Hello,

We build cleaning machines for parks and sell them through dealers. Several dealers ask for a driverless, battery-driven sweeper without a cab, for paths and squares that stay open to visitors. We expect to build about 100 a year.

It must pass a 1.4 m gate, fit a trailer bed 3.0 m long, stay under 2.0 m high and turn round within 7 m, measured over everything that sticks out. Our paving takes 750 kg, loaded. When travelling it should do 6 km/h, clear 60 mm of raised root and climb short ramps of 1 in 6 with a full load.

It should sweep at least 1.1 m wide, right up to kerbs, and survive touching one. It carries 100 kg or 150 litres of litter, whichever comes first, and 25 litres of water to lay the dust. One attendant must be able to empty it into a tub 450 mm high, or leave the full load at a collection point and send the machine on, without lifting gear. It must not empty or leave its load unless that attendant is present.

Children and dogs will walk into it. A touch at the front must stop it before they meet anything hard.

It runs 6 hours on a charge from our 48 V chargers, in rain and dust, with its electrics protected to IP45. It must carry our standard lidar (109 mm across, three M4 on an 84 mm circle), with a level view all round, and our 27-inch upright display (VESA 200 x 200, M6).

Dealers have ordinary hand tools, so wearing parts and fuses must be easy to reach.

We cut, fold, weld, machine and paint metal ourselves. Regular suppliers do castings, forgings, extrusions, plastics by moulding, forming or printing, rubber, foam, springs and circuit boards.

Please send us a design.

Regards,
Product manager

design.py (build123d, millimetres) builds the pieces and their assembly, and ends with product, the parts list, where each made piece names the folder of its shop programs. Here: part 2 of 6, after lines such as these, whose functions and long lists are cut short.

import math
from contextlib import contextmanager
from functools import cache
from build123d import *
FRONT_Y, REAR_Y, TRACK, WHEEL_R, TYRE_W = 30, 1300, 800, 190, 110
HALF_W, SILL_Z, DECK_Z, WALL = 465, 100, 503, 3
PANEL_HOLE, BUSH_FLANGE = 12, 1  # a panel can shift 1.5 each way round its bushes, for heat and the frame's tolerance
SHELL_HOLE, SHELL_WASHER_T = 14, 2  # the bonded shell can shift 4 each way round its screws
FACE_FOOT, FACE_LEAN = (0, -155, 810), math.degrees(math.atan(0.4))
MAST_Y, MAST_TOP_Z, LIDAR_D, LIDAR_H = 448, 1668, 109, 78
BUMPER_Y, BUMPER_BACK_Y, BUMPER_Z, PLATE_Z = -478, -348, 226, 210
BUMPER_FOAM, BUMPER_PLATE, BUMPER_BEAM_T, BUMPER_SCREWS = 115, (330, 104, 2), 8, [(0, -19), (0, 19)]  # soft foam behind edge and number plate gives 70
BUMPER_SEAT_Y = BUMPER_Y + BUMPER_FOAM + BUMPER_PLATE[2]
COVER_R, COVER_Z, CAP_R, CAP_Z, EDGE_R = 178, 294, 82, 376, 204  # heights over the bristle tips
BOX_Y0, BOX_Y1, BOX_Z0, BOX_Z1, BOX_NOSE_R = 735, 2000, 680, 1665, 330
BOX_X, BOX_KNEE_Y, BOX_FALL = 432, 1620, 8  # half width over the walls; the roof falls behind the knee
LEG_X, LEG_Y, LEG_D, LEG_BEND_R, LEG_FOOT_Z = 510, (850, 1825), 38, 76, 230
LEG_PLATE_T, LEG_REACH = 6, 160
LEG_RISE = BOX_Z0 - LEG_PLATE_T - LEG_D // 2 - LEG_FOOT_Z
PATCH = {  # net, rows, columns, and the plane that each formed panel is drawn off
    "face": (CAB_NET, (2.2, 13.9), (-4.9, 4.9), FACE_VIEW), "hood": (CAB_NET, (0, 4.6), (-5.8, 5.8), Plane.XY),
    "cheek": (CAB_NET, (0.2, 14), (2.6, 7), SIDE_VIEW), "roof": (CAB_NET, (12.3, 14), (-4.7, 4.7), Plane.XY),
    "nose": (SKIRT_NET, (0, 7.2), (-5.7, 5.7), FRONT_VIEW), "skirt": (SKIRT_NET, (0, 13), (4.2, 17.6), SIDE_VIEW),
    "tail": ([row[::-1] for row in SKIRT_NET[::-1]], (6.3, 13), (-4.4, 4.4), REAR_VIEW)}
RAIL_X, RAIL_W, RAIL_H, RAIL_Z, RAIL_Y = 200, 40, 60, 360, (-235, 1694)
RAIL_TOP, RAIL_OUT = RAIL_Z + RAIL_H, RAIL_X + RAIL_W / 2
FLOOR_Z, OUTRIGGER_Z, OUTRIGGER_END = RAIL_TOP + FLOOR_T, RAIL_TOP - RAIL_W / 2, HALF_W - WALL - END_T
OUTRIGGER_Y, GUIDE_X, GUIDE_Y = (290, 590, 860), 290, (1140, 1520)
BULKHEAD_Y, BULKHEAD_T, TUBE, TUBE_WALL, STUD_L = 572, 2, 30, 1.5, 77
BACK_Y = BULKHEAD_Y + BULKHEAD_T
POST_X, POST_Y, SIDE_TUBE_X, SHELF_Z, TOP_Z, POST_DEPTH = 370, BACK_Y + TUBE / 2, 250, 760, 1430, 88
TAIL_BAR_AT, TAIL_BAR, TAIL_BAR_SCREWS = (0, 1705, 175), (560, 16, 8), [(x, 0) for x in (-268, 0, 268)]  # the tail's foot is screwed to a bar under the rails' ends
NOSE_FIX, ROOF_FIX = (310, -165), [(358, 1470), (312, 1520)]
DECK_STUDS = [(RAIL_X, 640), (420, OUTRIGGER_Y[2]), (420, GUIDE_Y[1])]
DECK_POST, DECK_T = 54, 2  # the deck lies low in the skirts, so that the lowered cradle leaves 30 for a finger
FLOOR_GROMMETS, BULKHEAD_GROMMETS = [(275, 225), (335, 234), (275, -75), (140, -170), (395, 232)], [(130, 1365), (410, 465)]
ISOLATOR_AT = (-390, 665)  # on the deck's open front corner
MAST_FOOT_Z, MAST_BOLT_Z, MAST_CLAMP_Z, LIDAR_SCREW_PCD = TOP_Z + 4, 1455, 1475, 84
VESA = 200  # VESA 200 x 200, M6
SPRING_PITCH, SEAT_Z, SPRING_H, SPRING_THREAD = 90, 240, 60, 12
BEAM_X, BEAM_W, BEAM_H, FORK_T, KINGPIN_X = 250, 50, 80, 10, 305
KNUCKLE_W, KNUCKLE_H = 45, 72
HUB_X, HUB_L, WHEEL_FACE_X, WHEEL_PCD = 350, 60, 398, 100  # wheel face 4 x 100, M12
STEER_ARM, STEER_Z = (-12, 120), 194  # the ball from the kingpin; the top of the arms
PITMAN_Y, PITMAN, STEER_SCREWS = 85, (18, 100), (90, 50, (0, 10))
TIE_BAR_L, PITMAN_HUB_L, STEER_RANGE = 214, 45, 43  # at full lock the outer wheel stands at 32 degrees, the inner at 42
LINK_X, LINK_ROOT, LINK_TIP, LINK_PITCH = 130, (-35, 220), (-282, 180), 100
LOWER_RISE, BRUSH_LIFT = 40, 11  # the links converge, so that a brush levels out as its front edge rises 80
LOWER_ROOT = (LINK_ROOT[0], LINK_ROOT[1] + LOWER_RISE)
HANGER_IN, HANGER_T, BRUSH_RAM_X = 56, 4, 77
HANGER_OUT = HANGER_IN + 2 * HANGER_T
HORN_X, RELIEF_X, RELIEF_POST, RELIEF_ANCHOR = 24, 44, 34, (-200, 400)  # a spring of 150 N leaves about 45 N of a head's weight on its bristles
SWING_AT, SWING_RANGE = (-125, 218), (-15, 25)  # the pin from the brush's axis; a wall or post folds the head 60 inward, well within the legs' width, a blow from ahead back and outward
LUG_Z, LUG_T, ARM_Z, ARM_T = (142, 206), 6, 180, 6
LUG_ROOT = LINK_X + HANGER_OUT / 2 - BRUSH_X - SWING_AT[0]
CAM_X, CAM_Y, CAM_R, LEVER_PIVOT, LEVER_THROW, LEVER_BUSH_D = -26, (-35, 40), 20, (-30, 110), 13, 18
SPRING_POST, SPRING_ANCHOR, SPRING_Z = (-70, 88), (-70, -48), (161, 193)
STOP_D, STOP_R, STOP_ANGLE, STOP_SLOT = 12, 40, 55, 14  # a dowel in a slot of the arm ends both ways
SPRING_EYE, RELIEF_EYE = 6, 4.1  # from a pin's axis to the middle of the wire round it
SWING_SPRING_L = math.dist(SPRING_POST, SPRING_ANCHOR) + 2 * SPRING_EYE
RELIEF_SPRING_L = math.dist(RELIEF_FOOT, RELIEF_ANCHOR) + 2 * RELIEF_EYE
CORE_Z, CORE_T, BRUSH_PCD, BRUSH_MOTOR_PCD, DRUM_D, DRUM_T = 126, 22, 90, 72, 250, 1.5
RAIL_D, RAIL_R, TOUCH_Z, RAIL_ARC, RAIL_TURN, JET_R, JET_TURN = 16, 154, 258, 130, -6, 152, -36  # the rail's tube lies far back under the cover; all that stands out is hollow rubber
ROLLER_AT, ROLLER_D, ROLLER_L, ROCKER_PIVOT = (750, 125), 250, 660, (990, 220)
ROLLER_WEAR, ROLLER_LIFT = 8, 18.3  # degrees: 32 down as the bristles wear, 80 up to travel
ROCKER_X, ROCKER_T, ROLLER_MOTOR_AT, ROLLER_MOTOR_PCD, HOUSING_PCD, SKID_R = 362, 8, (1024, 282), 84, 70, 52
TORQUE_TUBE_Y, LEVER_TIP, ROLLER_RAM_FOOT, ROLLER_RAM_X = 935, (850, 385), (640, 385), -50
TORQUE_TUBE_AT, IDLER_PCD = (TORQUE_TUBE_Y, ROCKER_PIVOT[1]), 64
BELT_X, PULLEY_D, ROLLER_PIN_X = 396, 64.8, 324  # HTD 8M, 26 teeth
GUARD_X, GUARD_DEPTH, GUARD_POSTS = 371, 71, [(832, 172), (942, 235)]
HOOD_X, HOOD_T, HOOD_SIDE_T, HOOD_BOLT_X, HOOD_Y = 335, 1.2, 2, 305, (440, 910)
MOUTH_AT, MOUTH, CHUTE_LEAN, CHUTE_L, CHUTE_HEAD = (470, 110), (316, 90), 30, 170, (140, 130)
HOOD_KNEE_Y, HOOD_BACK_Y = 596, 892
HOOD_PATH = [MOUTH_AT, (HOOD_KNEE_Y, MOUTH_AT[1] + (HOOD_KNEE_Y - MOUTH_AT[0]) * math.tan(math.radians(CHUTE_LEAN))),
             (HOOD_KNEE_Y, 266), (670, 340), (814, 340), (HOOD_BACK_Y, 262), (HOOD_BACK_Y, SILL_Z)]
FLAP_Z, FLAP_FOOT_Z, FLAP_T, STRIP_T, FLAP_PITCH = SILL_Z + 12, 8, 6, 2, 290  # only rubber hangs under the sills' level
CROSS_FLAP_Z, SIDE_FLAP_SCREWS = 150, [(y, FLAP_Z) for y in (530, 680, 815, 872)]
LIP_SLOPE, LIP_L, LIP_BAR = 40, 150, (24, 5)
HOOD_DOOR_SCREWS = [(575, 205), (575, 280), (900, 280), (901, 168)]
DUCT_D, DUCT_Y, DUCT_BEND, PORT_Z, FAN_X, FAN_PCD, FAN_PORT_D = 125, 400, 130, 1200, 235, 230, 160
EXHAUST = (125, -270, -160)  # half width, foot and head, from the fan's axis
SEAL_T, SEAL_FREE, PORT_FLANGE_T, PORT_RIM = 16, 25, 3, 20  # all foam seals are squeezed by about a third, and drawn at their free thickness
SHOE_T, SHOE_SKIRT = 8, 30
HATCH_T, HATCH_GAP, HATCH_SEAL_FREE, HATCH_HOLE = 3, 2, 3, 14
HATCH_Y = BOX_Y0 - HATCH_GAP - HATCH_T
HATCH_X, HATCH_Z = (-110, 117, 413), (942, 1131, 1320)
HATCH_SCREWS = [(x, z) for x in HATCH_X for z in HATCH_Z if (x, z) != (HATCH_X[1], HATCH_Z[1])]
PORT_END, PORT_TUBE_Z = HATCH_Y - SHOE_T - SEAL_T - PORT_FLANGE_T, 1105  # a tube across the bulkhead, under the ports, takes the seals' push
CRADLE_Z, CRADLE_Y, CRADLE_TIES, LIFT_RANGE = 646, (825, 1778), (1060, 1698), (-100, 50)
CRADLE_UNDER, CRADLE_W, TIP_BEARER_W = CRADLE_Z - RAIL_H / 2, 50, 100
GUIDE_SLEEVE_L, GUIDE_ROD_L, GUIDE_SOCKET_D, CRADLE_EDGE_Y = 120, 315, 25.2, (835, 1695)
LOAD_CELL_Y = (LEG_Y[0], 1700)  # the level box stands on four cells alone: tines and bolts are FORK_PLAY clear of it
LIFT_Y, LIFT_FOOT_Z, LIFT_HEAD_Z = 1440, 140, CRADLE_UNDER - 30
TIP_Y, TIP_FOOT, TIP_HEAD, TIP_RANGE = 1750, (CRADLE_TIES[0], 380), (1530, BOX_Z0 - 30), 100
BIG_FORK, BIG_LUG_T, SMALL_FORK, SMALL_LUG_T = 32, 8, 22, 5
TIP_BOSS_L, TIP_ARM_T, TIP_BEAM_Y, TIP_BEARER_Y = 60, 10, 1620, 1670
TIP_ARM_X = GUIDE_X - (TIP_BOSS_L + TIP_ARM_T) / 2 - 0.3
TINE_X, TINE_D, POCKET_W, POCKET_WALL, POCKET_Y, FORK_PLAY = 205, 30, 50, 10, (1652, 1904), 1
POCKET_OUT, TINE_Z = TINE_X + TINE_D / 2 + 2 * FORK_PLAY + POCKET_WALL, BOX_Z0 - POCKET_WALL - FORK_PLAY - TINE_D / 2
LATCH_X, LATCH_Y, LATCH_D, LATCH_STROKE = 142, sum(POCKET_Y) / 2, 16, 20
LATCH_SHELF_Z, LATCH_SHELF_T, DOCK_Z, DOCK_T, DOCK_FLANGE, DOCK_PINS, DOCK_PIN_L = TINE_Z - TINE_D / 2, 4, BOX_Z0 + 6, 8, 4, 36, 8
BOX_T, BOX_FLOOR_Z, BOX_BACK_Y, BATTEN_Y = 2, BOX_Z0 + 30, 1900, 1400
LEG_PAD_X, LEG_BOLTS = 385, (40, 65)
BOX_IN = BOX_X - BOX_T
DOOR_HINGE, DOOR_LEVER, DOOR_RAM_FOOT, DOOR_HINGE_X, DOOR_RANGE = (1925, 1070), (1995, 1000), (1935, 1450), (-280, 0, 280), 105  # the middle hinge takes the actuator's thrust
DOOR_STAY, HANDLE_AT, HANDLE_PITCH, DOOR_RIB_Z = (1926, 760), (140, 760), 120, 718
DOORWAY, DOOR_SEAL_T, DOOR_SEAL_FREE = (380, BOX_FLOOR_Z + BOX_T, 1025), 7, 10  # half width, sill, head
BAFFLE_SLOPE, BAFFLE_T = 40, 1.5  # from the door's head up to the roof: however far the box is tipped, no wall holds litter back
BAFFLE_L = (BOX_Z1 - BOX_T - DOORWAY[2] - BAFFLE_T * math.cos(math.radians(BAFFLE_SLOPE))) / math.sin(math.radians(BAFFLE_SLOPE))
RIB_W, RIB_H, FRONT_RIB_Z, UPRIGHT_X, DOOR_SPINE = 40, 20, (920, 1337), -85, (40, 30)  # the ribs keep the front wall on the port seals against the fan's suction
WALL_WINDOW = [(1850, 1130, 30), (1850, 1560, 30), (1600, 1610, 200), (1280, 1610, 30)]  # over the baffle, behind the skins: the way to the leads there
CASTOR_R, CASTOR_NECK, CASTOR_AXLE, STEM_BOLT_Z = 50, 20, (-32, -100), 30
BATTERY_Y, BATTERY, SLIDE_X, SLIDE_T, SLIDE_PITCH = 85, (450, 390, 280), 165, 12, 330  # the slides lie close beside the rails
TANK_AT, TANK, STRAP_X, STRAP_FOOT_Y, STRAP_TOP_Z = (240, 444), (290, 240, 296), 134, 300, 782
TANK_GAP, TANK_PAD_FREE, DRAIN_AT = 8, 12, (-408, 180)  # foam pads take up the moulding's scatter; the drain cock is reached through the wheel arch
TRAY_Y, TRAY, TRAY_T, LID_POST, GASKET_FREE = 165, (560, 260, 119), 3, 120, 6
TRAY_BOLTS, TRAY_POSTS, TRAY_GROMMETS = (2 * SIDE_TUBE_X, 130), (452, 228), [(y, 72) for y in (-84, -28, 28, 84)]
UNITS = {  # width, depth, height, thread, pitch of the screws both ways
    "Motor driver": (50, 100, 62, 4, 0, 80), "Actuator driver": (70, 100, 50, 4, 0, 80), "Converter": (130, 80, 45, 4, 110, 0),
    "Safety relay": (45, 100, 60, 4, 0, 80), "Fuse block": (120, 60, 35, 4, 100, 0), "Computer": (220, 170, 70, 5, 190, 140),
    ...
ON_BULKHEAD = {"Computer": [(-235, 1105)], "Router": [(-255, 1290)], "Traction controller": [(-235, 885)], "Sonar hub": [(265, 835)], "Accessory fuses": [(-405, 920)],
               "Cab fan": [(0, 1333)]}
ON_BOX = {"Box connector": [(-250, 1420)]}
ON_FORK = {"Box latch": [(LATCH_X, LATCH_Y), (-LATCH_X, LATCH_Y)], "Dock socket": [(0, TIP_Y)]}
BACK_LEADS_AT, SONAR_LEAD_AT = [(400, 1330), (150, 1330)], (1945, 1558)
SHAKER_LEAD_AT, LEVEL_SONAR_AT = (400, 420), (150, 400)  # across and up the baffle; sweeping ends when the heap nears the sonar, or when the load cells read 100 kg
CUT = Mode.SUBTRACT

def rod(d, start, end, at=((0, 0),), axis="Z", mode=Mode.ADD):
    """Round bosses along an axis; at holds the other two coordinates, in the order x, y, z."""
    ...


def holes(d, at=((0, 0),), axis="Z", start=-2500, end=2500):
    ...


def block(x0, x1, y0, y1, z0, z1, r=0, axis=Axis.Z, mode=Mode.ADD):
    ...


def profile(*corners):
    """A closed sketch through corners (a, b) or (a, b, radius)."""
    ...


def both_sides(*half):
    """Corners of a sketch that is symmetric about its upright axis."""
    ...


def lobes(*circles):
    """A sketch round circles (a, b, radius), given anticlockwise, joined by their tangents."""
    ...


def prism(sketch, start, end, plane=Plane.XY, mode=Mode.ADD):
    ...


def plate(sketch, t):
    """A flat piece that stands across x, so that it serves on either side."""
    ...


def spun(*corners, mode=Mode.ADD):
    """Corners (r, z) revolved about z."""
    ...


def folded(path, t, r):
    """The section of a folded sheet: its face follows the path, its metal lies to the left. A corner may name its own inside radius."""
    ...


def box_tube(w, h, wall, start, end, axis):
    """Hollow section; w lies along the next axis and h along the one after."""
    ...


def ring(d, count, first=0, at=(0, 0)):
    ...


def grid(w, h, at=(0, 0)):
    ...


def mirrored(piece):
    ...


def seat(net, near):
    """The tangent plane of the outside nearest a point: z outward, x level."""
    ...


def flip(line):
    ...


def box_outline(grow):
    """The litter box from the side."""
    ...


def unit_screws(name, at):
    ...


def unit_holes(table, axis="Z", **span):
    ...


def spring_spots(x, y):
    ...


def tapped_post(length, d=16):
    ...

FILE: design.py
def make_splash_strip():
    """Closes the gap between floor and skirt over the front wheel."""
    with BuildPart() as p:
        plate(profile((372, -148), (420, -148), (440, -80, 200), (456, 10, 200), (HALF_W - WALL, 110, 200), (HALF_W - WALL, BULKHEAD_Y - 2), (424, BULKHEAD_Y - 2), (424, 0, 40)), 3)
    return p.part


def make_bulkhead():
    with BuildPart() as p:
        prism(profile(*both_sides((440, FLOOR_Z), (440, 1080), (398, 1390), (378, 1495), (305, 1552), (120, 1578))), -BULKHEAD_T, 0, Plane.XZ)
        holes(DUCT_D + 0.4, [(0, PORT_Z)], "Y")
        holes(FAN_PORT_D - 4, [(FAN_X, PORT_Z)], "Y")
        holes(6.6, ring(FAN_PCD, 4, 45, (FAN_X, PORT_Z)) + both_sides((STRAP_X, STRAP_TOP_Z)), "Y")
        holes(SHELL_HOLE, both_sides(*ROOF_FIX), "Y")
        holes(44, both_sides(*BULKHEAD_GROMMETS) + [(0, (MAST_BOLT_Z + MAST_CLAMP_Z) / 2)], "Y")
        with BuildSketch(Plane.XZ):  # the fan's exhaust: more area than the duct, in slots that keep a finger out
            with Locations((FAN_X, PORT_Z + sum(EXHAUST[1:]) / 2)), GridLocations(EXHAUST[0], 11, 2, 10):
                SlotOverall(EXHAUST[0] - 6, 8)
        extrude(amount=-BULKHEAD_T, mode=CUT)
        unit_holes(ON_BULKHEAD, "Y")
    return p.part


def light_tube(start, end, axis):
    with BuildPart() as p:
        box_tube(TUBE, TUBE, TUBE_WALL, start, end, axis)
    return p.part


def make_rear_post():
    return light_tube(RAIL_TOP, TOP_Z, "Z")


def make_back_tube():
    return light_tube(TUBE / 2 - POST_X, POST_X - TUBE / 2, "X")


def post_y(z, depth=POST_DEPTH):
    """Where a line parallel to the face, that deep behind it, is at height z."""
    return FACE_FOOT[1] + (z - FACE_FOOT[2]) * math.tan(math.radians(FACE_LEAN)) + depth / math.cos(math.radians(FACE_LEAN))


def make_top_tube():
    return light_tube(round(post_y(TOP_Z - TUBE)) - 20, BULKHEAD_Y, "Y")


def make_front_post():
    length = (TOP_Z - TUBE - FLOOR_Z) / math.cos(math.radians(FACE_LEAN))
    with BuildPart() as p:
        box_tube(TUBE, TUBE, TUBE_WALL, -TUBE, length + TUBE, "Z")
        split(bisect_by=Plane(Rot(FACE_LEAN, 0, 0)))
        split(bisect_by=Plane(Pos(0, 0, length) * Rot(FACE_LEAN, 0, 0)), keep=Keep.BOTTOM)
    return p.part


def make_shelf_tube():
    start = post_y(SHELF_Z - TUBE / 2, POST_DEPTH + TUBE / 2)
    with BuildPart() as p:
        box_tube(TUBE, TUBE, TUBE_WALL, start - TUBE, BULKHEAD_Y, "Y")
        split(bisect_by=Plane(Pos(0, start, 0) * Rot(-90 - FACE_LEAN, 0, 0)))
        holes(10.2, grid(0, TRAY_BOLTS[1], (0, TRAY_Y)))
    return p.part


def make_display_plate():
    with BuildPart() as p:
        block(-SIDE_TUBE_X - 8, SIDE_TUBE_X + 8, -120, 120, 0, 3, 8)
        for x in (-172, 0, 172):
            block(x - 48, x + 48, -80, 80, 0, 3, 15, mode=CUT)
        holes(6.6, grid(VESA, VESA))
    return p.part


def make_mast_plate():
    with BuildPart() as p:
        block(-SIDE_TUBE_X - 8, SIDE_TUBE_X + 8, -50, BULKHEAD_Y - MAST_Y, 0, MAST_FOOT_Z - TOP_Z, 4)
        for x in (-150, 150):
            block(x - 70, x + 70, -8, 88, 0, MAST_FOOT_Z - TOP_Z, 20, mode=CUT)
        holes(38)
    return p.part


def make_mast_socket():
    with BuildPart() as p:
        spun((25.1, 0), (34, 0), (34, 59), (33, 60), (26, 60), (25.1, 59))
        holes(9, [(0, MAST_BOLT_Z - MAST_FOOT_Z)], "Y", start=0)
        holes(8, [(0, MAST_BOLT_Z - MAST_FOOT_Z)], "Y", end=0)
        holes(8, [(0, MAST_CLAMP_Z - MAST_FOOT_Z)], "Y")
    return p.part


def make_mast_pillar():
    with BuildPart() as p:
        rod(50, 0, MAST_TOP_Z - MAST_FOOT_Z - 6)
        holes(42)
        holes(8.2, [(0, MAST_BOLT_Z - MAST_FOOT_Z)], "Y")
    return p.part


def make_lidar_seat():
    with BuildPart() as p:
        rod(104, -6, 0)
        holes(36)
        holes(4.5, ring(LIDAR_SCREW_PCD, 3, 90))
    return p.part


def make_antenna_radome():
    with BuildPart() as p:
        with BuildSketch(Plane.XZ):
            with BuildLine():
                outer, inner = RadiusArc((0, 72), (125.8, 48), 342), RadiusArc((0, 69), (122, 46.3), 339)
                Polyline(outer @ 1, (125.8, 45.1), (126.4, 44.9), (125.8, 43), (122, 43), inner @ 1)  # the bead snaps into the dish
                Line(outer @ 0, inner @ 0)
            make_face()
        revolve(axis=Axis.Z)
    return p.part


def make_deck():
    with BuildPart() as p:
        prism(profile(*both_sides((452, POST_Y + TUBE / 2 + 2, 5), (452, 1615, 80), (385, 1690, 80))), 0, DECK_T)
        holes(34, both_sides(*[(GUIDE_X, y) for y in GUIDE_Y]))
        holes(6.6, both_sides(*DECK_STUDS))
        holes(36, [ISOLATOR_AT])
        unit_holes({"Isolator": [ISOLATOR_AT]})
        for x in (-GUIDE_X, GUIDE_X):
            block(x - 45, x + 45, LIFT_Y - 55, LIFT_Y + 55, 0, DECK_T, 10, mode=CUT)
        block(-70, 70, CRADLE_TIES[0] - 55, TIP_HEAD[0], 0, DECK_T, 15, mode=CUT)
    return p.part


def tail_bar_seat():
    return seat(PATCH["tail"][0], TAIL_BAR_AT) * Pos(0, 0, -WALL - 0.05)


def make_tail_bar():
    w, h, t = TAIL_BAR
    with BuildPart() as p:
        block(-w / 2, w / 2, -h / 2, h / 2, -t, 0)
        holes(6, TAIL_BAR_SCREWS)
    return p.part


def make_tail_stay():
    _, h, t = TAIL_BAR
    low, high = (tuple((tail_bar_seat() * Pos(0, k * h / 2, -t)).position)[1:] for k in (-1, 1))
    with BuildPart() as p:
        plate(profile(low, high, (RAIL_Y[1] - 5, RAIL_Z), (RAIL_Y[1] - 55, RAIL_Z), (low[0] - 16, low[1], 6)), 4)
    return p.part


def make_bumper_horn():
    root, tip = LINK_ROOT[0] - RAIL_W / 2, BUMPER_SEAT_Y + BUMPER_BEAM_T
    with BuildPart() as p:
        plate(profile((root, RAIL_Z), (root, RAIL_TOP), (-270, RAIL_TOP, 20), (-310, BUMPER_Z + 25, 20), (tip, BUMPER_Z + 25), (tip, BUMPER_Z - 25), (-265, BUMPER_Z - 25, 30), (-220, RAIL_Z, 25)), 6)
        holes(8, [RELIEF_ANCHOR], "X")
        holes(28, [(y, RAIL_Z + RAIL_H / 2) for y in (-115, -160, -248)], "X")
    return p.part


def make_bumper_beam():
    with BuildPart() as p:
        block(-145, 145, -30, 30, -BUMPER_BEAM_T, 0)
        holes(6.6, BUMPER_SCREWS)
    return p.part


# ---------------------------------------------------------------- pins and bushes
CLIPS = {10: (8, 16, 1), 16: (12, 23, 1.3), 20: (15, 29, 1.5), 25: (19, 37, 1.75)}  # DIN 6799 by shaft: groove, outside, thickness


def clevis_pin(d, grip, head=4):
    """The head lies under z = 0; the clip's groove begins 0.6 past the grip."""
    groove, _, t = CLIPS[d]
    r, a = d / 2 - 0.025, grip + 0.6
    tip = a + t + 2 + d / 5
    with BuildPart() as p:
        spun((0, -head), (d / 2 + 2.5, -head), (d / 2 + 3, 0.5 - head), (d / 2 + 3, 0), (r, 0), (r, a), (groove / 2, a), (groove / 2, a + t + 0.05), (r, a + t + 0.05), (r, tip - 1), (r - 1, tip), (0, tip))
    return p.part


PINS = {  # diameter, grip
    "Link pin": (10, HANGER_OUT), "Long link pin": (10, LINK_X + HANGER_OUT / 2 - BRUSH_RAM_X + SMALL_FORK / 2 + SMALL_LUG_T),
    "Small clevis pin": (10, SMALL_FORK + 2 * SMALL_LUG_T), "Release pin": (10, SMALL_FORK + 2 * SMALL_LUG_T), "Clevis pin": (16, BIG_FORK + 2 * BIG_LUG_T),
    "Swing pin": (16, LUG_Z[1] + LUG_T - LUG_Z[0]), "Kingpin": (20, BEAM_H + 2 * FORK_T), "Tipping pin": (25, TIP_BOSS_L + TIP_ARM_T + 0.3)}


def make_link_pin():
    return clevis_pin(*PINS["Link pin"])


def make_long_link_pin():
    return clevis_pin(*PINS["Long link pin"])


def make_small_clevis_pin():
    return clevis_pin(*PINS["Small clevis pin"])


def make_release_pin():
    return clevis_pin(*PINS["Release pin"], head=30)  # its head is a grip for the fingers


def make_clevis_pin():
    return clevis_pin(*PINS["Clevis pin"])


def make_swing_pin():
    return clevis_pin(*PINS["Swing pin"])


def make_kingpin():
    return clevis_pin(*PINS["Kingpin"])


def make_tipping_pin():
    return clevis_pin(*PINS["Tipping pin"])


def sleeve(bore, d, length, lead=0.5):
    a, b = bore / 2, d / 2
    with BuildPart() as p:
        spun((a + lead, 0), (b - lead, 0), (b, lead), (b, length - lead), (b - lead, length), (a + lead, length), (a, length - lead), (a, lead))
    return p.part


def make_link_bush():
    return sleeve(10.15, 16.06, HANGER_IN - 0.6)  # a pressed bush's bore closes by its interference


def flanged_bush(d, length):
    """Takes a screw's preload past plastic or foam."""
    with BuildPart() as p:
        spun((3.25, -BUSH_FLANGE), (d / 2 + 4.5, -BUSH_FLANGE), (d / 2 + 4.5, 0), (d / 2, 0), (d / 2, length), (3.25, length))
    return p.part


def make_panel_bush():
    return flanged_bush(PANEL_HOLE - 3, WALL)


def make_hatch_bush():
    return flanged_bush(HATCH_HOLE - 1, HATCH_T + HATCH_GAP)  # stands on the box's wall, round the clinch nut


def make_swing_bush():
    return sleeve(16.2, 22.09, LUG_Z[1] - LUG_Z[0] - LUG_T - 0.6)


def make_guide_bush():
    return sleeve(25.3, 30.09, 25)


def make_kingpin_bush():
    with BuildPart() as p:
        spun((10.5, -3.7), (19, -3.7), (19, 0), (12.54, 0), (12.54, 24), (12, 25), (10.5, 25), (10.05, 24.5), (10.05, -3.2))
    return p.part


# ---------------------------------------------------------------- front axle and steering
def make_axle_beam():
    with BuildPart() as p:
        box_tube(BEAM_W, BEAM_H, 3, -BEAM_X, BEAM_X, "X")
    return p.part


def make_upper_fork():
    x, half = RAIL_X - KINGPIN_X, SPRING_PITCH / 2 + 32
    with BuildPart() as p:
        plate(profile((x - 33, -half, 15), (x + 33, -half, 15), (x + 33, -25, 15), (25, -25, 22), (25, 25, 22), (x + 33, 25, 15), (x + 33, half, 15), (x - 33, half, 15)), FORK_T)
        holes(20, axis="X")
        holes(11, spring_spots(x, 0), "X")
    return p.part


def make_fork_rib():
    with BuildPart() as p:
        plate(profile((-73, 0), (14, 0), (14, 12, 4), (-45, 24, 10), (-73, 24, 6)), 6)
    return p.part


def make_lower_fork():
    with BuildPart() as p:
        plate(lobes((0, 0, 25), (-115, 0, 18)), FORK_T)
        holes(20, axis="X")
    return p.part


def make_knuckle():
    with BuildPart() as p:
        Box(KNUCKLE_W, KNUCKLE_W, KNUCKLE_H)
        holes(25)
    return p.part


def make_stub_axle():
    root = KINGPIN_X + KNUCKLE_W / 2 - HUB_X
    with BuildPart() as p:
        spun((0, root), (14, root), (16, root + 2), (16, 0), (12.5, 0), (12.5, HUB_L - 2), (11.5, HUB_L - 1), (8, HUB_L - 1), (8, HUB_L + 26.5), (6.5, HUB_L + 28), (0, HUB_L + 28))
    return p.part


def make_front_hub():
    face, bore = WHEEL_FACE_X - HUB_X, 25.99  # N7 seats for 6205
    with BuildPart() as p:
        spun((26.5, 0), (33, 0), (34, 1), (34, face - 14), (63, face - 14), (64, face - 13), (64, face - 1), (63, face), (34, face), (34, HUB_L - 1), (33, HUB_L), (26.5, HUB_L),
             (bore, HUB_L - 0.5), (bore, HUB_L - 15), (22, HUB_L - 15), (22, 15), (bore, 15), (bore, 0.5))
        holes(12, ring(WHEEL_PCD, 4, 45))
    return p.part


def make_hub_spacer():
    return sleeve(25.2, 32, HUB_L - 30)


def make_steering_arm():
    x, y = STEER_ARM
    with BuildPart() as p:
        plate(profile((-15, KNUCKLE_W / 2), (15, KNUCKLE_W / 2), (x + 12, y + 16, 12), (x - 19, y + 16, 12)), 8)
        holes(10, [STEER_ARM], "X")
    return p.part


def make_steering_plate():
    with BuildPart() as p:
        block(-62, 62, FRONT_Y - PITMAN_Y - 18, 52, 0, 8, 8)
        holes(40.4)
        holes(9, grid(*STEER_SCREWS))
    return p.part


def keyway(start, end, mode=CUT, less=0):
    block(0, 12.8 - 6 * less, less - 3, 3 - less, start, end, mode=mode)  # DIN 6885, 6 x 6 on a shaft of 20


def make_pitman_arm():
    with BuildPart() as p:
        prism(lobes((0, 0, 27), (*PITMAN, 16), (-PITMAN[0], PITMAN[1], 16)), -8, 0)
        holes(36.2)
        holes(10, both_sides(PITMAN))
    return p.part


def make_pitman_hub():
    with BuildPart() as p:
        add(sleeve(20, 36, PITMAN_HUB_L))
        keyway(0, PITMAN_HUB_L)
    return p.part


def make_tie_bar():
    with BuildPart() as p:
        rod(18, 0, TIE_BAR_L)
        for d, depth in ((10, 22), (8.5, 28)):
            holes(d, end=depth)
            holes(d, start=TIE_BAR_L - depth)
    return p.part


# ---------------------------------------------------------------- brush arms
def make_hanger():
    half = HANGER_OUT / 2
    with BuildPart() as p:
        prism(folded([(half, -25), (half, 29), (-half, 29), (-half, -25)], HANGER_T, HANGER_T), -25, RAIL_Z - LINK_ROOT[1])
        holes(10, [(0, 0), (0, LOWER_RISE), (0, LINK_PITCH)], "X")
    return p.part


def lift_link(length):
    with BuildPart() as p:
        box_tube(50, 30, 2.5, -16, length + 16, "Z")
        holes(16, [(0, 0), (0, length)], "X")
    return p.part


def make_upper_link():
    return lift_link(math.dist(LINK_ROOT, LINK_TIP))


def make_lower_link():
    return lift_link(math.dist(LOWER_ROOT, LINK_TIP))


def make_ram_fork():
    """Stands on a hanger's cheek, and holds the actuator's pin on both sides of the eye."""
    near = LINK_X - HANGER_OUT / 2 - BRUSH_RAM_X - SMALL_FORK / 2
    far = near + SMALL_FORK
    with BuildPart() as p:
        plate(profile((-13, 0), (43, 0), (43, far + SMALL_LUG_T, 3), (-13, far + SMALL_LUG_T), (-13, far), (25, far, 2), (25, near, 2), (-13, near)), 20)
        holes(10)
        holes(8, [(0, RELIEF_POST)])
    return p.part


def stop_at(turn=0):
    """The stop dowel, as the arm sees it when it has swung by this much."""
    return ring(2 * STOP_R, 1, STOP_ANGLE - turn)[0]


def make_swing_lug():
    (x, y), (px, py), (sx, sy) = SPRING_ANCHOR, LEVER_PIVOT, stop_at()
    with BuildPart() as p:
        plate(profile((LUG_ROOT, y - 11, 12), (x + 16, y - 11, 14), (20, -16, 20), (round(sx) + 20, round(sy) + 8, 14), (px + 15, 66, 25), (px + 15, py + 15, 13), (px - 15, py + 15, 13), (px - 15, 6, 25), (LUG_ROOT, -8)), LUG_T)
        holes(16, axis="X")
        holes(STOP_D, [stop_at(), LEVER_PIVOT], "X")
        holes(8, [SPRING_ANCHOR], "X")
    return p.part


def make_centring_lever():
    (x, y), (px, py), tip = SPRING_POST, LEVER_PIVOT, CAM_Y[0] - 6
    with BuildPart() as p:
        plate(profile((CAM_X, tip, 3), (CAM_X, py - 34, 20), (px + 16, py - 12, 14), (px + 16, py + 16, 14), (px - 10, py + 16, 14), (x - 11, y + 7, 10), (x - 11, y - 10, 8), (CAM_X - 26, y - 30, 15), (CAM_X - 12, tip, 5)), ARM_T)
        holes(LEVER_BUSH_D, [LEVER_PIVOT], "X")
        holes(8, [SPRING_POST], "X")
    return p.part


def make_lever_bush():
    return sleeve(STOP_D + 0.2, LEVER_BUSH_D + 0.06, LUG_Z[1] - LUG_Z[0] - LUG_T - 0.6)


def make_arm_rib():
    end = math.hypot(*SWING_AT) - DRUM_D / 2
    with BuildPart() as p:
        plate(profile((17, 0), (17, -22), (50, -22, 15), (end, -40), (end, 0)), 8)
    return p.part


def make_swing_hub():
    return sleeve(22, 34, LUG_Z[1] - LUG_Z[0] - LUG_T - 4)


def make_brush_arm():
    inward, outward = SWING_RANGE
    play = math.degrees((STOP_SLOT - STOP_D - 0.06) / 2 / STOP_R)
    with BuildPart() as p:
        with BuildSketch(mode=Mode.PRIVATE) as outline:
            Circle(DRUM_D / 2 + 3)
            add(lobes((0, 0, 62), (*SWING_AT, 24)))
            with Locations(SWING_AT):
                add(lobes((CAM_X + CAM_R, CAM_Y[0], CAM_R), *[(*stop_at(turn), 17) for turn in (outward, 0)], (CAM_X + CAM_R, CAM_Y[1], CAM_R)))
                add(lobes(*[(*stop_at(turn), STOP_SLOT / 2) for turn in (outward - play, (inward + outward) / 2, inward + play)]), mode=CUT)
        plate(outline.sketch, ARM_T)
        holes(50.4, axis="X")
        holes(34.2, [SWING_AT], "X")
        holes(6.6, ring(BRUSH_MOTOR_PCD, 4, 45), "X")
        holes(66, ring(166, 3, 90)[1:], "X")
    return p.part


def round_tube(d, wall, length):
    with BuildPart() as p:
        rod(d, 0, length)
        holes(d - 2 * wall)
    return p.part


def make_brush_drum():
    with BuildPart() as p:
        add(round_tube(DRUM_D, DRUM_T, COVER_Z - WALL - ARM_Z))
        holes(20, [(0, 16)], "Y", start=0)  # the motor's lead
    return p.part


def make_wrap_guard():
    return round_tube(DRUM_D, DRUM_T, ARM_Z - ARM_T - CORE_Z - 2)


def make_cover_post():
    return tapped_post(COVER_Z - WALL - ARM_Z)


def make_rail_stay():
    with BuildPart() as p:
        rod(12, 0, RAIL_R - (RAIL_D + DRUM_D) / 2 - 0.2)
    return p.part


def make_touch_rail():
    with BuildPart() as p:
        with BuildSketch(Plane.XZ.rotated((0, 0, -90 - RAIL_ARC / 2))):
            with Locations((RAIL_R, 0)):
                Circle(RAIL_D / 2)
                Circle(RAIL_D / 2 - 1.5, mode=CUT)
        revolve(axis=Axis.Z, revolution_arc=RAIL_ARC)
    return p.part


def make_jet_holder():
    with BuildPart() as p:
        plate(profile((-15, 0), (15, 0), (15, 26, 6), (-15, 26, 6)), 34)
        for x in (-13, 8):
            block(x, x + 5, -15, 15, 6, 26, mode=CUT)
        holes(10, [(0, 16)], "Y")
    return p.part


def make_swing_spring():
    with BuildPart() as p:
        add(round_tube(24, 4, SWING_SPRING_L))
        holes(8.2, [(0, SPRING_EYE), (0, SWING_SPRING_L - SPRING_EYE)], "Y")
    return p.part


def make_relief_spring():
    with BuildPart() as p:
        add(round_tube(20, 2.5, RELIEF_SPRING_L))
        for z in (RELIEF_EYE, RELIEF_SPRING_L - RELIEF_EYE):
            block(-11, 4.2, -11, 11, z - 4.2, z + 4.2, mode=CUT)
    return p.part


def make_brush_hub():
    with BuildPart() as p:
        spun((10.5, -6), (19, -6), (20, -5), (20, 0), (57.5, 0), (58, 0.5), (58, 13.5), (57.5, 14), (22, 14), (22, 39), (21, 40), (10.5, 40), (10, 39.5), (10, -5.5))
        keyway(-6, 40)
        holes(8, ring(BRUSH_PCD, 3, 90))
    return p.part


# ---------------------------------------------------------------- pickup
def flap_spots(z=0):
    return [(k * FLAP_PITCH, z) for k in (-1, 0, 1)]


CHUTE = Pos(0, *MOUTH_AT) * Rot(CHUTE_LEAN, 0, 0) * Pos(0, HOOD_T + CHUTE_HEAD[1] / 2, HOOD_T)  # at its foot, in line with the middle of its head; z runs up it
SPIGOT = CHUTE * Pos(0, 0, CHUTE_L + HOOD_T)
HOSE_FOOT = (SPIGOT * Pos(0, 0, 8)).position
LIP = Pos(0, *MOUTH_AT) * Rot(180 - LIP_SLOPE, 0, 0) * Pos(0, LIP_BAR[0] / 2, 0)  # z points to the road ahead


def make_pickup_hood():
    with BuildPart() as p:
        plate(folded(HOOD_PATH, HOOD_T, 3), 2 * HOOD_X)
        with Locations(Pos(0, *MOUTH_AT) * Rot(CHUTE_LEAN, 0, 0)):
            Box(MOUTH[0], 2 * MOUTH[1], 4 * HOOD_T, mode=CUT)
        holes(5.5, flap_spots(CROSS_FLAP_Z), "Y", start=HOOD_KNEE_Y)
    return p.part


def swung(point, pivot, degrees):
    a, (y, z) = math.radians(degrees), (point[0] - pivot[0], point[1] - pivot[1])
    return pivot[0] + y * math.cos(a) - z * math.sin(a), pivot[1] + y * math.sin(a) + z * math.cos(a)


def shaft_slot(r):
    return lobes(*[(*swung(ROLLER_AT, ROCKER_PIVOT, a), r) for a in (ROLLER_WEAR, -ROLLER_LIFT, (ROLLER_WEAR - ROLLER_LIFT) / 2)])

@cache
def hood_side():
    top, outside, (_, front, rear) = RAIL_TOP - RAIL_W, HOOD_X + HOOD_SIDE_T, OUTRIGGER_Y
    with BuildPart() as p:
        prism(folded([(outside, SILL_Z), (outside, top), (HOOD_BOLT_X - 16, top)], HOOD_SIDE_T, 3), -HOOD_Y[1], -HOOD_Y[0], Plane.XZ)
        prism(profile((HOOD_Y[0], 140), (front - 35, 200, 15), (front - 35, top + 1), (HOOD_Y[0], top + 1)), 0, 500, Plane.YZ, CUT)
        prism(profile((front + 35, top + 1), (front + 35, 352, 8), (rear - 35, 352, 8), (rear - 35, top + 1)), 0, 500, Plane.YZ, CUT)
        holes(9, [(HOOD_BOLT_X, front), (HOOD_BOLT_X, rear)])
    return p.part


def make_left_hood_side():
    with BuildPart() as p:
        add(hood_side())
        prism(shaft_slot(19), 0, 500, Plane.YZ, CUT)
        holes(5.5, SIDE_FLAP_SCREWS, "X")
    return p.part


def make_right_hood_side():
    with BuildPart() as p:
        add(mirrored(hood_side()))
        prism(profile((518, SILL_Z - 1), (884, SILL_Z - 1), (884, 264, 25), (612, 264, 25), (612, 126, 10), (518, 126, 10)), -500, 0, Plane.YZ, CUT)
        holes(8.7, HOOD_DOOR_SCREWS, "X")
    return p.part


def make_hood_door():
    """With the idler arm and this door off, the roller slides off its shaft."""
    with BuildPart() as p:
        plate(profile((MOUTH_AT[0], SILL_Z), (HOOD_Y[1], SILL_Z), (HOOD_Y[1], 294, 10), (561, 294, 10), (561, 170, 15), (MOUTH_AT[0], 130, 10)), HOOD_SIDE_T)
        prism(shaft_slot(19), -5, 5, Plane.YZ, CUT)
        holes(5.5, SIDE_FLAP_SCREWS, "X")
        holes(6.6, HOOD_DOOR_SCREWS, "X")
        holes(IDLER_PCD + 28, [TORQUE_TUBE_AT], "X")
    return p.part


def make_funnel_plate():
    """The chute's sides and head."""
    with BuildPart() as p:
        prism(folded(both_sides((-MOUTH[0] / 2 - 2, 0), (-CHUTE_HEAD[0] / 2, CHUTE_L)), HOOD_T, 3), -CHUTE_HEAD[1] / 2, CHUTE_HEAD[1] / 2, Plane.XZ)
        holes(DUCT_D - 4)
    return p.part


def make_chute_wall():
    with BuildPart() as p:
        plate(profile(*both_sides((MOUTH[0] / 2 + 7, 0), (CHUTE_HEAD[0] / 2 + 4, CHUTE_L + HOOD_T, 5))), HOOD_T)
    return p.part


def make_lip_bar():
    with BuildPart() as p:
        block(-HOOD_X, HOOD_X, -LIP_BAR[0] / 2, LIP_BAR[0] / 2, 0, LIP_BAR[1])
        holes(5, flap_spots())
    return p.part


def make_duct_spigot():
    return round_tube(DUCT_D, 2, 45)


def make_duct_port():
    return round_tube(DUCT_D, 2, PORT_END - DUCT_Y - DUCT_BEND)


def make_fan_port():
    return round_tube(FAN_PORT_D, 2, PORT_END - BACK_Y)


def make_port_flange():
    return round_tube(DUCT_D + 2 * PORT_RIM, PORT_RIM + 2, PORT_FLANGE_T)


def make_fan_grille():
    with BuildPart() as p:
        with BuildSketch():
            Circle(FAN_PORT_D / 2 + PORT_RIM)
            for y in range(-66, 67, 11):
                with Locations((0, y)):
                    SlotOverall(2 * round(math.sqrt((FAN_PORT_D / 2 - 3) ** 2 - y ** 2)), 7.5, mode=CUT)
        extrude(amount=PORT_FLANGE_T)
    return p.part


def make_port_seal():
    return round_tube(DUCT_D + 34, 12, SEAL_FREE)


def make_fan_seal():
    return round_tube(FAN_PORT_D + 34, 12, SEAL_FREE)


def seal_shoe(d):
    """The foam presses it on the hatch, over whose holes it slides; its skirt rides on the port's flange and keeps shear out of the foam."""
    bore, skirt = d / 2, d / 2 + PORT_RIM + 0.6
    with BuildPart() as p:
        spun((bore, 0), (skirt, 0), (skirt, 1 - SHOE_SKIRT), (skirt + 1, -SHOE_SKIRT), (skirt + 3, -SHOE_SKIRT), (skirt + 3, SHOE_T - 4), (skirt - 5, SHOE_T), (bore + 4, SHOE_T), (bore, SHOE_T - 2))
    return p.part


def make_port_shoe():
    return seal_shoe(DUCT_D)


def make_fan_shoe():
    return seal_shoe(FAN_PORT_D)


def make_duct_collar():
    return round_tube(DUCT_D + 40, 19, 3)


def flap(below, t):
    with BuildPart() as p:
        block(3 - HOOD_X, HOOD_X - 3, -below, 10, 0, t, 3)
        holes(5.5, flap_spots())
    return p.part


def make_side_flap():
    with BuildPart() as p:
        block(-FLAP_T / 2, FLAP_T / 2, MOUTH_AT[0], HOOD_Y[1], FLAP_FOOT_Z, FLAP_Z + 10, 8, Axis.X)
        prism(shaft_slot(19), -5, 5, Plane.YZ, CUT)
        holes(5.5, SIDE_FLAP_SCREWS, "X")
    return p.part


def make_side_strip():
    with BuildPart() as p:
        plate(shaft_slot(31), STRIP_T)
        split(bisect_by=Plane.XY.offset(FLAP_Z))
        block(-STRIP_T / 2, STRIP_T / 2, MOUTH_AT[0], HOOD_Y[1], FLAP_Z - 10, FLAP_Z + 10, 3, Axis.X)
        prism(shaft_slot(19), -5, 5, Plane.YZ, CUT)
        holes(5.5, SIDE_FLAP_SCREWS, "X")
    return p.part


def make_cross_flap():
    return flap(CROSS_FLAP_Z - FLAP_FOOT_Z, FLAP_T)


def make_pickup_lip():
    """Trails just clear of the road. A can or a bottle lifts its tongues and passes; they drop behind it and are the ramp to the chute."""
    with BuildPart() as p:
        add(flap(LIP_L + LIP_BAR[0] / 2, FLAP_T))
        with BuildSketch():
            with Locations((0, -LIP_L)), GridLocations(2 * HOOD_X / 5, 0, 4, 1):
                SlotOverall(2 * LIP_L - 80, 2, rotation=90)
        extrude(amount=FLAP_T, mode=CUT)
    return p.part


def make_flap_strip():
    return flap(10, STRIP_T)


def rocker_arm(at, r):
    """Its nose lies lower than belt and guard: a skid that lifts the roller over what it meets."""
    plate(lobes((*ROLLER_AT, SKID_R), (*at, r)), ROCKER_T)
    holes(54.3, [ROLLER_AT], "X")
    holes(6, ring(HOUSING_PCD, 4, 45, ROLLER_AT), "X")


def make_rocker():
    y, z = ROLLER_MOTOR_AT
    with BuildPart() as p:
        rocker_arm(ROLLER_MOTOR_AT, 57)
        holes(49, [ROLLER_MOTOR_AT], "X")
        block(-ROCKER_T, ROCKER_T, y, y + 60, z - 13, z + 13, mode=CUT)  # the motor's shaft slides in
        with BuildSketch(Plane.YZ):  # 4 each way, to tension the belt
            with Locations(*ring(ROLLER_MOTOR_PCD, 4, 45, ROLLER_MOTOR_AT)):
                SlotCenterToCenter(8, 6.6)
        extrude(amount=ROCKER_T, both=True, mode=CUT)
    return p.part


def make_idler_arm():
    with BuildPart() as p:
        rocker_arm(TORQUE_TUBE_AT, 44)
        prism(lobes((820, 161, 28), (868, 186, 26)), -ROCKER_T, ROCKER_T, Plane.YZ, CUT)
        holes(8.5, ring(IDLER_PCD, 4, 0, TORQUE_TUBE_AT), "X")
    return p.part


def make_idler_flange():
    with BuildPart() as p:
        rod(IDLER_PCD + 22, 0, ROCKER_T)
        holes(8, ring(IDLER_PCD, 4))
        holes(25)
    return p.part


def guard_outline(inset):
    return lobes((*ROLLER_AT, SKID_R - 3 - inset), (*ROLLER_MOTOR_AT, 57 - inset))


@cache
def guard_form(inset):
    with BuildPart() as p:
        extrude(Plane.XY.offset(-15) * guard_outline(inset), GUARD_DEPTH + 15 - inset, dir=(0, 0, 1), taper=3)
        fillet(p.edges().group_by(Axis.Z)[-1], 12 - inset)
    return p.part


def make_belt_guard():
    with BuildPart() as p:
        add(guard_form(0))
        add(guard_form(WALL), mode=CUT)
        split(bisect_by=Plane.XY)
        holes(9.5, GUARD_POSTS)
    return p.part


def make_guard_post():
    return tapped_post(GUARD_X + GUARD_DEPTH - WALL - ROCKER_X - ROCKER_T)


def make_torque_tube():
    with BuildPart() as p:
        box_tube(40, 40, 3, ROCKER_T - ROCKER_X, ROCKER_X, "X")
    return p.part


def make_rocker_stub():
    with BuildPart() as p:
        box_tube(50, 30, 2.5, -16, ROCKER_PIVOT[0] - TORQUE_TUBE_Y - 20, "Z")
        holes(16, axis="X")
    return p.part


def make_rocker_lever():
    (y, z), foot = LEVER_TIP, ROCKER_PIVOT[1] + 20
    with BuildPart() as p:
        plate(profile((TORQUE_TUBE_Y - 16, foot), (TORQUE_TUBE_Y + 16, foot), (TORQUE_TUBE_Y + 16, foot + 56, 30), (y + 6, z + 16, 10), (y - 30, z + 16, 10), (TORQUE_TUBE_Y - 16, foot + 40, 30)), SMALL_LUG_T)
        holes(10, [LEVER_TIP], "X")
    return p.part


def lug(d, width, t, reach=30):
    """An eye at the origin; its foot lies reach along +z."""
    with BuildPart() as p:
        plate(profile(*both_sides((width / 2, -width / 2, width / 2 - 2), (width / 2, reach))), t)
        holes(d, axis="X")
    return p.part


def make_small_lug():
    return lug(10, 30, SMALL_LUG_T)


def make_torque_lug():
    return lug(10.5, 30, SMALL_LUG_T)


def make_bearing_housing():
    bore = 23.49  # N7 seat for 6204
    with BuildPart() as p:
        spun((20, -4), (26.5, -4), (27, -3.5), (27, 0), (43.5, 0), (44, 0.5), (44, 7.5), (43.5, 8), (29, 8), (29, 17.5), (28.5, 18), (24, 18), (bore, 17.5), (bore, 4), (20, 4))
        holes(6.6, ring(HOUSING_PCD, 4, 45))
    return p.part


BEARING_X = ROCKER_X + ROCKER_T + 4
PULLEY_PIN_X = BELT_X + 30


def make_roller_shaft():
    end, idle = PULLEY_PIN_X + 9, BEARING_X + 13.5
    with BuildPart() as p:
        spun((0, -idle), (9, -idle), (10, 1 - idle), (10, -BEARING_X), (12.5, -BEARING_X), (12.5, BEARING_X), (10, BEARING_X), (10, end - 1), (9, end), (0, end))
        holes(6, [(0, PULLEY_PIN_X), (0, ROLLER_PIN_X)], "Y")
        holes(8, end=18 - idle)
        holes(6.8, end=23 - idle)
    return p.part


def make_roller_collar():
    return sleeve(25.2, 31, BEARING_X - ROLLER_L / 2 - 0.5)


# ---------------------------------------------------------------- lift
def make_guide_sleeve():
    """The four sleeves, and the cradle's four sockets, are reamed in one jig once they are welded in."""
    low = DECK_POST - GUIDE_SLEEVE_L
    with BuildPart() as p:
        spun((0, low), (18, low), (18.9, low + 1), (18.9, 0), (21, 0), (21, DECK_POST - 1), (20, DECK_POST), (0, DECK_POST))
        holes(30)
    return p.part


def make_guide_rod():
    with BuildPart() as p:
        spun((0, -GUIDE_ROD_L), (11, -GUIDE_ROD_L), (12.5, 3 - GUIDE_ROD_L), (12.5, RAIL_H - 2), (11.5, RAIL_H - 1), (0, RAIL_H - 1))
        holes(9, [(0, RAIL_H / 2)], "Y")
    return p.part


def make_guide_socket():
    with BuildPart() as p:
        spun((0, 0), (15.5, 0), (16, 0.5), (16, RAIL_H - 0.5), (15.5, RAIL_H), (0, RAIL_H))
        holes(GUIDE_SOCKET_D)
        holes(9, [(0, RAIL_H / 2)], "Y")
    return p.part


def make_lift_bracket():
    x0, x1, top = RAIL_OUT - RAIL_W - GUIDE_X, RAIL_OUT - GUIDE_X, RAIL_Z - LIFT_FOOT_Z
    with BuildPart() as p:
        plate(profile((x0, top), (x0, -24, 30), (24, -24, 20), (24, 24, 20), (x1 + 20, 32, 25), (x1, top)), BIG_LUG_T)
        holes(16, axis="X")
    return p.part


def make_big_lug():
    return lug(16, 40, BIG_LUG_T)


def make_cradle_rail():
    with BuildPart() as p:
        box_tube(RAIL_H, CRADLE_W, 3, *CRADLE_Y, "Y")
        holes(32.2, [(0, y) for y in GUIDE_Y])
        holes(8, [(y, 0) for y in GUIDE_Y], "X")
        holes(38, [(TIP_Y, 0)], "X")
        holes(20, [(0, y) for y in LOAD_CELL_Y], start=0)
    return p.part


def make_cradle_tie():
    with BuildPart() as p:
        box_tube(RAIL_H, RAIL_H, 3, CRADLE_W / 2 - GUIDE_X, GUIDE_X - CRADLE_W / 2, "X")
        holes(5, [(100, 0)])  # vent
    return p.part


def make_cradle_brace():
    with BuildPart() as p:  # low, so that the box's pockets pass over it when the box is rolled off
        block(CRADLE_W / 2 - GUIDE_X, GUIDE_X - CRADLE_W / 2, -20, 20, 0, 8)
    return p.part


def make_tipping_beam():
    """Beam, arms and tines are a fork that stays on the vehicle; it is backed under the box, and rises into its pockets."""
    with BuildPart() as p:
        box_tube(RAIL_H, RAIL_H, 3, TIP_ARM_T / 2 - TIP_ARM_X, TIP_ARM_X - TIP_ARM_T / 2, "X")
        holes(TINE_D + 0.2, both_sides((TINE_X, TINE_Z - CRADLE_Z)), "Y")
    return p.part


def make_tipping_arm():
    y, half = TIP_BEAM_Y - TIP_Y, RAIL_H / 2
    with BuildPart() as p:
        plate(profile((y - half - 5, -half, 5), (y + half + 5, -half), (y + half + 22, -21), (26, -21, 20), (26, 25, 22), (y + half, half), (y - half - 5, half, 5)), TIP_ARM_T)
        holes(25, [(0, 0), (y, 0)], "X")
    return p.part


def make_tipping_lug():
    return lug(16, 40, BIG_LUG_T, TIP_BEAM_Y - RAIL_H / 2 - TIP_HEAD[0])


def make_tine():
    root = TIP_BEAM_Y - RAIL_H / 2
    length, r = POCKET_Y[1] - root, TINE_D / 2
    with BuildPart() as p:
        spun((0, 0), (r - 2, 0), (r, 2), (r, length - 10), (4, length + 15), (0, length + 15))
        holes(LATCH_D + 0.5, [(0, LATCH_Y - root)], "Y")
    return p.part


def make_latch_shelf():
    """Welded under both tines."""
    end, half = TINE_X + 7, UNITS["Box latch"][1] / 2
    w, d = UNITS["Dock socket"][:2]
    with BuildPart() as p:
        prism(profile(*both_sides((w / 2, TIP_Y - d / 2, 5), (w / 2, LATCH_Y - half, 5), (end, LATCH_Y - half, 5), (end, LATCH_Y + half, 5))), -LATCH_SHELF_T, 0)
        unit_holes(ON_FORK)
    return p.part


def make_tipping_boss():
    return sleeve(30, 37.8, TIP_BOSS_L)


def make_tipping_hanger():
    (y, z), top = TIP_FOOT, CRADLE_TIES[0]
    with BuildPart() as p:
        plate(profile((top - 30, CRADLE_UNDER), (y - 40, z + 90, 80), (y - 22, z - 24, 18), (y + 25, z - 24, 18), (y + 14, z + 62, 40), (top + 64, CRADLE_UNDER, 60), (top + 56, CRADLE_Z + 24, 10), (top + 30, CRADLE_Z + 24), (top + 30, CRADLE_UNDER)), BIG_LUG_T)
        holes(16, [TIP_FOOT], "X")
    return p.part


# ---------------------------------------------------------------- litter box
def roof_z(y):
    return BOX_Z1 - (y - BOX_KNEE_Y) * math.tan(math.radians(BOX_FALL))


FILTER_SCREWS, FILTER_DROP = (260, 220), 45  # the cassette's middle lies under the port


def make_box_wrap():
    eave = BOX_Y1 - 35
    with BuildPart() as p:
        plate(folded([(eave, roof_z(eave)), (BOX_KNEE_Y, BOX_Z1, 1500 - BOX_T), (BOX_Y0, BOX_Z1, BOX_NOSE_R - BOX_T), (BOX_Y0, BOX_FLOOR_Z)], BOX_T, 0), 2 * BOX_IN)
        holes(DUCT_D, [(0, PORT_Z)], "Y")
        block(FAN_X - 154, FAN_X + 154, BOX_Y0, BOX_Y0 + BOX_T, HATCH_Z[0] + 22, HATCH_Z[2] - 22, 8, Axis.Y, CUT)
        holes(8.7, HATCH_SCREWS, "Y")
    return p.part


def make_filter_hatch():
    """Carries the filter out with it once the box is tipped. Its head leans back, as a ramp for the port seals"""
    with BuildPart() as p:
        prism(folded([(HATCH_Y + 6, HATCH_Z[2] + 75), (HATCH_Y, HATCH_Z[2] + 30), (HATCH_Y, HATCH_Z[0] - 13)], HATCH_T, HATCH_T), HATCH_X[0] - 13, HATCH_X[2] + 13, Plane.YZ)
        holes(DUCT_D, [(0, PORT_Z)], "Y")
        holes(FAN_PORT_D - 4, [(FAN_X, PORT_Z)], "Y")
        holes(6.6, grid(*FILTER_SCREWS, (FAN_X, PORT_Z - FILTER_DROP)), "Y")
        holes(HATCH_HOLE, HATCH_SCREWS, "Y")
    return p.part


def make_hatch_seal():
    with BuildPart() as p:
        for inset, mode in ((10, Mode.ADD), (20, CUT)):
            block(HATCH_X[0] + inset, HATCH_X[2] - inset, HATCH_Z[0] + inset, HATCH_Z[2] - inset, 0, HATCH_SEAL_FREE, 26 - inset, mode=mode)
    return p.part


def make_box_wall():
    with BuildPart() as p:
        plate(box_outline(0), BOX_T)
        holes(20, [SONAR_LEAD_AT], "X")
        prism(profile(*WALL_WINDOW), -BOX_T, BOX_T, Plane.YZ, CUT)
    return p.part


def make_box_floor():
    with BuildPart() as p:
        block(-BOX_IN, BOX_IN, BOX_Y0 + BOX_T, BOX_BACK_Y - 3, 0, BOX_T)
    return p.part


def doorway(grow):
    x, low, high = DOORWAY
    return profile(*both_sides((x + grow, low - grow, 12 + grow), (x + grow, high + grow, 12 + grow)))


def make_box_back():
    with BuildPart() as p:
        block(-BOX_IN, BOX_IN, BOX_Z0 + 10, roof_z(BOX_BACK_Y) - BOX_T - 0.05, -3, 0)
        prism(doorway(0), -3, 0, mode=CUT)
        holes(20, flip(BACK_LEADS_AT))
        holes(8, both_sides((BOX_IN - 14, DOORWAY[2] + 6)))  # drains of the room over the baffle
        unit_holes(ON_BOX)
    return p.part


BAFFLE = Pos(0, BOX_BACK_Y - 3 - BAFFLE_T * math.sin(math.radians(BAFFLE_SLOPE)), DOORWAY[2]) * Rot(180 - BAFFLE_SLOPE, 0, 0)  # its foot: y runs up it, z faces the litter


def make_box_baffle():
    with BuildPart() as p:
        block(-BOX_IN, BOX_IN, 0, BAFFLE_L, -BAFFLE_T, 0)
        holes(20, [SHAKER_LEAD_AT, LEVEL_SONAR_AT])
    return p.part


def make_box_rib():
    with BuildPart() as p:
        box_tube(RIB_W, RIB_H, BOX_T, -BOX_IN, BOX_IN, "X")
        holes(5, [(100, 0)])  # vent
    return p.part


def make_front_upright():
    with BuildPart() as p:
        box_tube(RIB_H, RIB_W, BOX_T, FRONT_RIB_Z[0] + RIB_H / 2, FRONT_RIB_Z[1] - RIB_H / 2, "Z")
    return p.part


def make_door_spine():
    """Behind the door actuator's lugs, from the hinges' rib to the roof."""
    w, d = DOOR_SPINE
    top = roof_z(BOX_BACK_Y - 3 - d / 2) - BOX_T - 0.05
    with BuildPart() as p:
        box_tube(w, d, 3, DOOR_HINGE[1] + RIB_W / 2, top + d, "Z")
        split(bisect_by=Plane(Pos(0, 0, top) * Rot(-BOX_FALL, 0, 0)), keep=Keep.BOTTOM)
    return p.part


def make_door_seal():
    with BuildPart() as p:
        prism(doorway(16), 0, DOOR_SEAL_FREE)
        prism(doorway(6), 0, DOOR_SEAL_FREE, mode=CUT)
    return p.part


def make_door():
    with BuildPart() as p:
        prism(doorway(24), 0, 3)
        holes(6.6, grid(HANDLE_PITCH, 0, HANDLE_AT))
    return p.part


def make_door_rib():
    """Along the door's foot: it carries the actuator's push out to the corners of the seal."""
    half = DOORWAY[0] + 10
    with BuildPart() as p:
        box_tube(RIB_W, RIB_H, BOX_T, -half, half, "X")
    return p.part


def make_door_strap():
    face, (y, z), (ly, lz), (sy, sz) = BOX_BACK_Y + DOOR_SEAL_T + 3, DOOR_HINGE, DOOR_LEVER, DOOR_STAY
    with BuildPart() as p:
        plate(profile((face, sz - 30), (sy + 14, sz - 14, 10), (sy + 16, lz - 90, 60), (ly + 16, lz - 12, 14), (ly + 16, lz + 10, 14), (y + 10, z + 17, 12), (face, z + 17, 14)), SMALL_LUG_T)
        holes(10, [DOOR_HINGE, DOOR_LEVER, DOOR_STAY], "X")
    return p.part


def make_hinge_block():
    return lug(10.1, 30, 20, DOOR_HINGE[0] - BOX_BACK_Y)


def make_door_lug():
    return lug(10, 30, SMALL_LUG_T, DOOR_RAM_FOOT[0] - BOX_BACK_Y)


def make_box_bearer():
    with BuildPart() as p:
        box_tube(40, 30, 3, -BOX_IN, BOX_IN, "X")
        holes(5, [(100, 0)])  # vent
    return p.part


def make_tipping_bearer():
    with BuildPart() as p:
        box_tube(TIP_BEARER_W, 30, 4, -BOX_IN, BOX_IN, "X")
        holes(5, [(380, 0)])  # vent
    return p.part


def make_leg_pad():
    with BuildPart() as p:
        Box(70, 25, 30)
        holes(8, grid(LEG_BOLTS[0], 0))
    return p.part


def make_leg_plate():
    with BuildPart() as p:
        block(-35, 35, -45, 45, 0, LEG_PLATE_T, 8)
        holes(9, grid(*LEG_BOLTS))
    return p.part


def make_box_spine():
    with BuildPart() as p:
        box_tube(30, 40, 3, LEG_Y[0] + 20, TIP_BEARER_Y - TIP_BEARER_W / 2, "Y")
    return p.part


def make_box_pocket():
    """An angle, open below, so that the tine drops out of it. In tipping the tine bears on one end of its roof, and the bolt holds its cheek down."""
    half = (POCKET_Y[1] - POCKET_Y[0]) / 2
    with BuildPart() as p:
        prism(profile((0, 0), (POCKET_W, 0), (POCKET_W, POCKET_WALL), (POCKET_WALL, POCKET_WALL), (POCKET_WALL, POCKET_W), (0, POCKET_W)), -half, half)
        holes(LATCH_D + 2 * FORK_PLAY, [(BOX_Z0 - TINE_Z, 0)], "X")
    return p.part


def make_dock_plate():
    with BuildPart() as p:
        block(-46, 46, TIP_BEARER_Y + TIP_BEARER_W / 2, TIP_Y + 20, 0, DOCK_T, 3)
        holes(5, unit_screws("Dock plug", (0, TIP_Y)))
    return p.part


def make_skin_post():
    return tapped_post(HALF_W - WALL - BOX_X, 30)


def make_skin_batten():
    """The skin's middle leans on it, unbonded."""
    return light_tube(BOX_Z0 + 240, BOX_Z0 + 740, "Z")


def make_leg():
    with BuildPart() as p:
        with BuildLine(Plane.YZ) as path:
            FilletPolyline((0, 0), (0, LEG_RISE), (LEG_REACH, LEG_RISE), radius=LEG_BEND_R)
        with BuildSketch():
            Circle(LEG_D / 2)
            Circle(LEG_D / 2 - 2, mode=CUT)
        sweep(path=path.line)
        holes(6.6, [(0, STEM_BOLT_Z)], "X")
    return p.part


# ---------------------------------------------------------------- supply and controls
BATTERY_SCREWS = (2 * SLIDE_X, BATTERY[1] + 26)


def make_battery_slide():
    with BuildPart() as p:
        block(-12.5, 12.5, -222, 222, 0, SLIDE_T)
        holes(8, grid(0, BATTERY_SCREWS[1]))
        holes(6, grid(0, SLIDE_PITCH))
    return p.part


def tank_form(inset):
    w, d, h = TANK
    with BuildPart() as p:
        block(inset - w / 2, w / 2 - inset, inset - d / 2, d / 2 - inset, inset, h - inset)
        fillet(p.edges(), 24 - inset)
    return p.part


TANK_PORTS = [(-22, 36), (22, 36), (-22, 250), (22, 250)]  # balance pipe, draw-off or drain, float valve, open overflow and vent


def make_tank():
    with BuildPart() as p:
        add(tank_form(0))
        add(tank_form(4), mode=CUT)
        holes(16, TANK_PORTS[:2], "Y", end=0)
        holes(32, TANK_PORTS[2:], "Y", end=0)
    return p.part


def make_tank_stop():
    with BuildPart() as p:
        plate(profile(*both_sides((45, 0), (35, 56, 10))), 3)
    return p.part


def make_tank_pad():
    with BuildPart() as p:
        block(-30, 30, -14, 14, 0, TANK_PAD_FREE, 4)
    return p.part
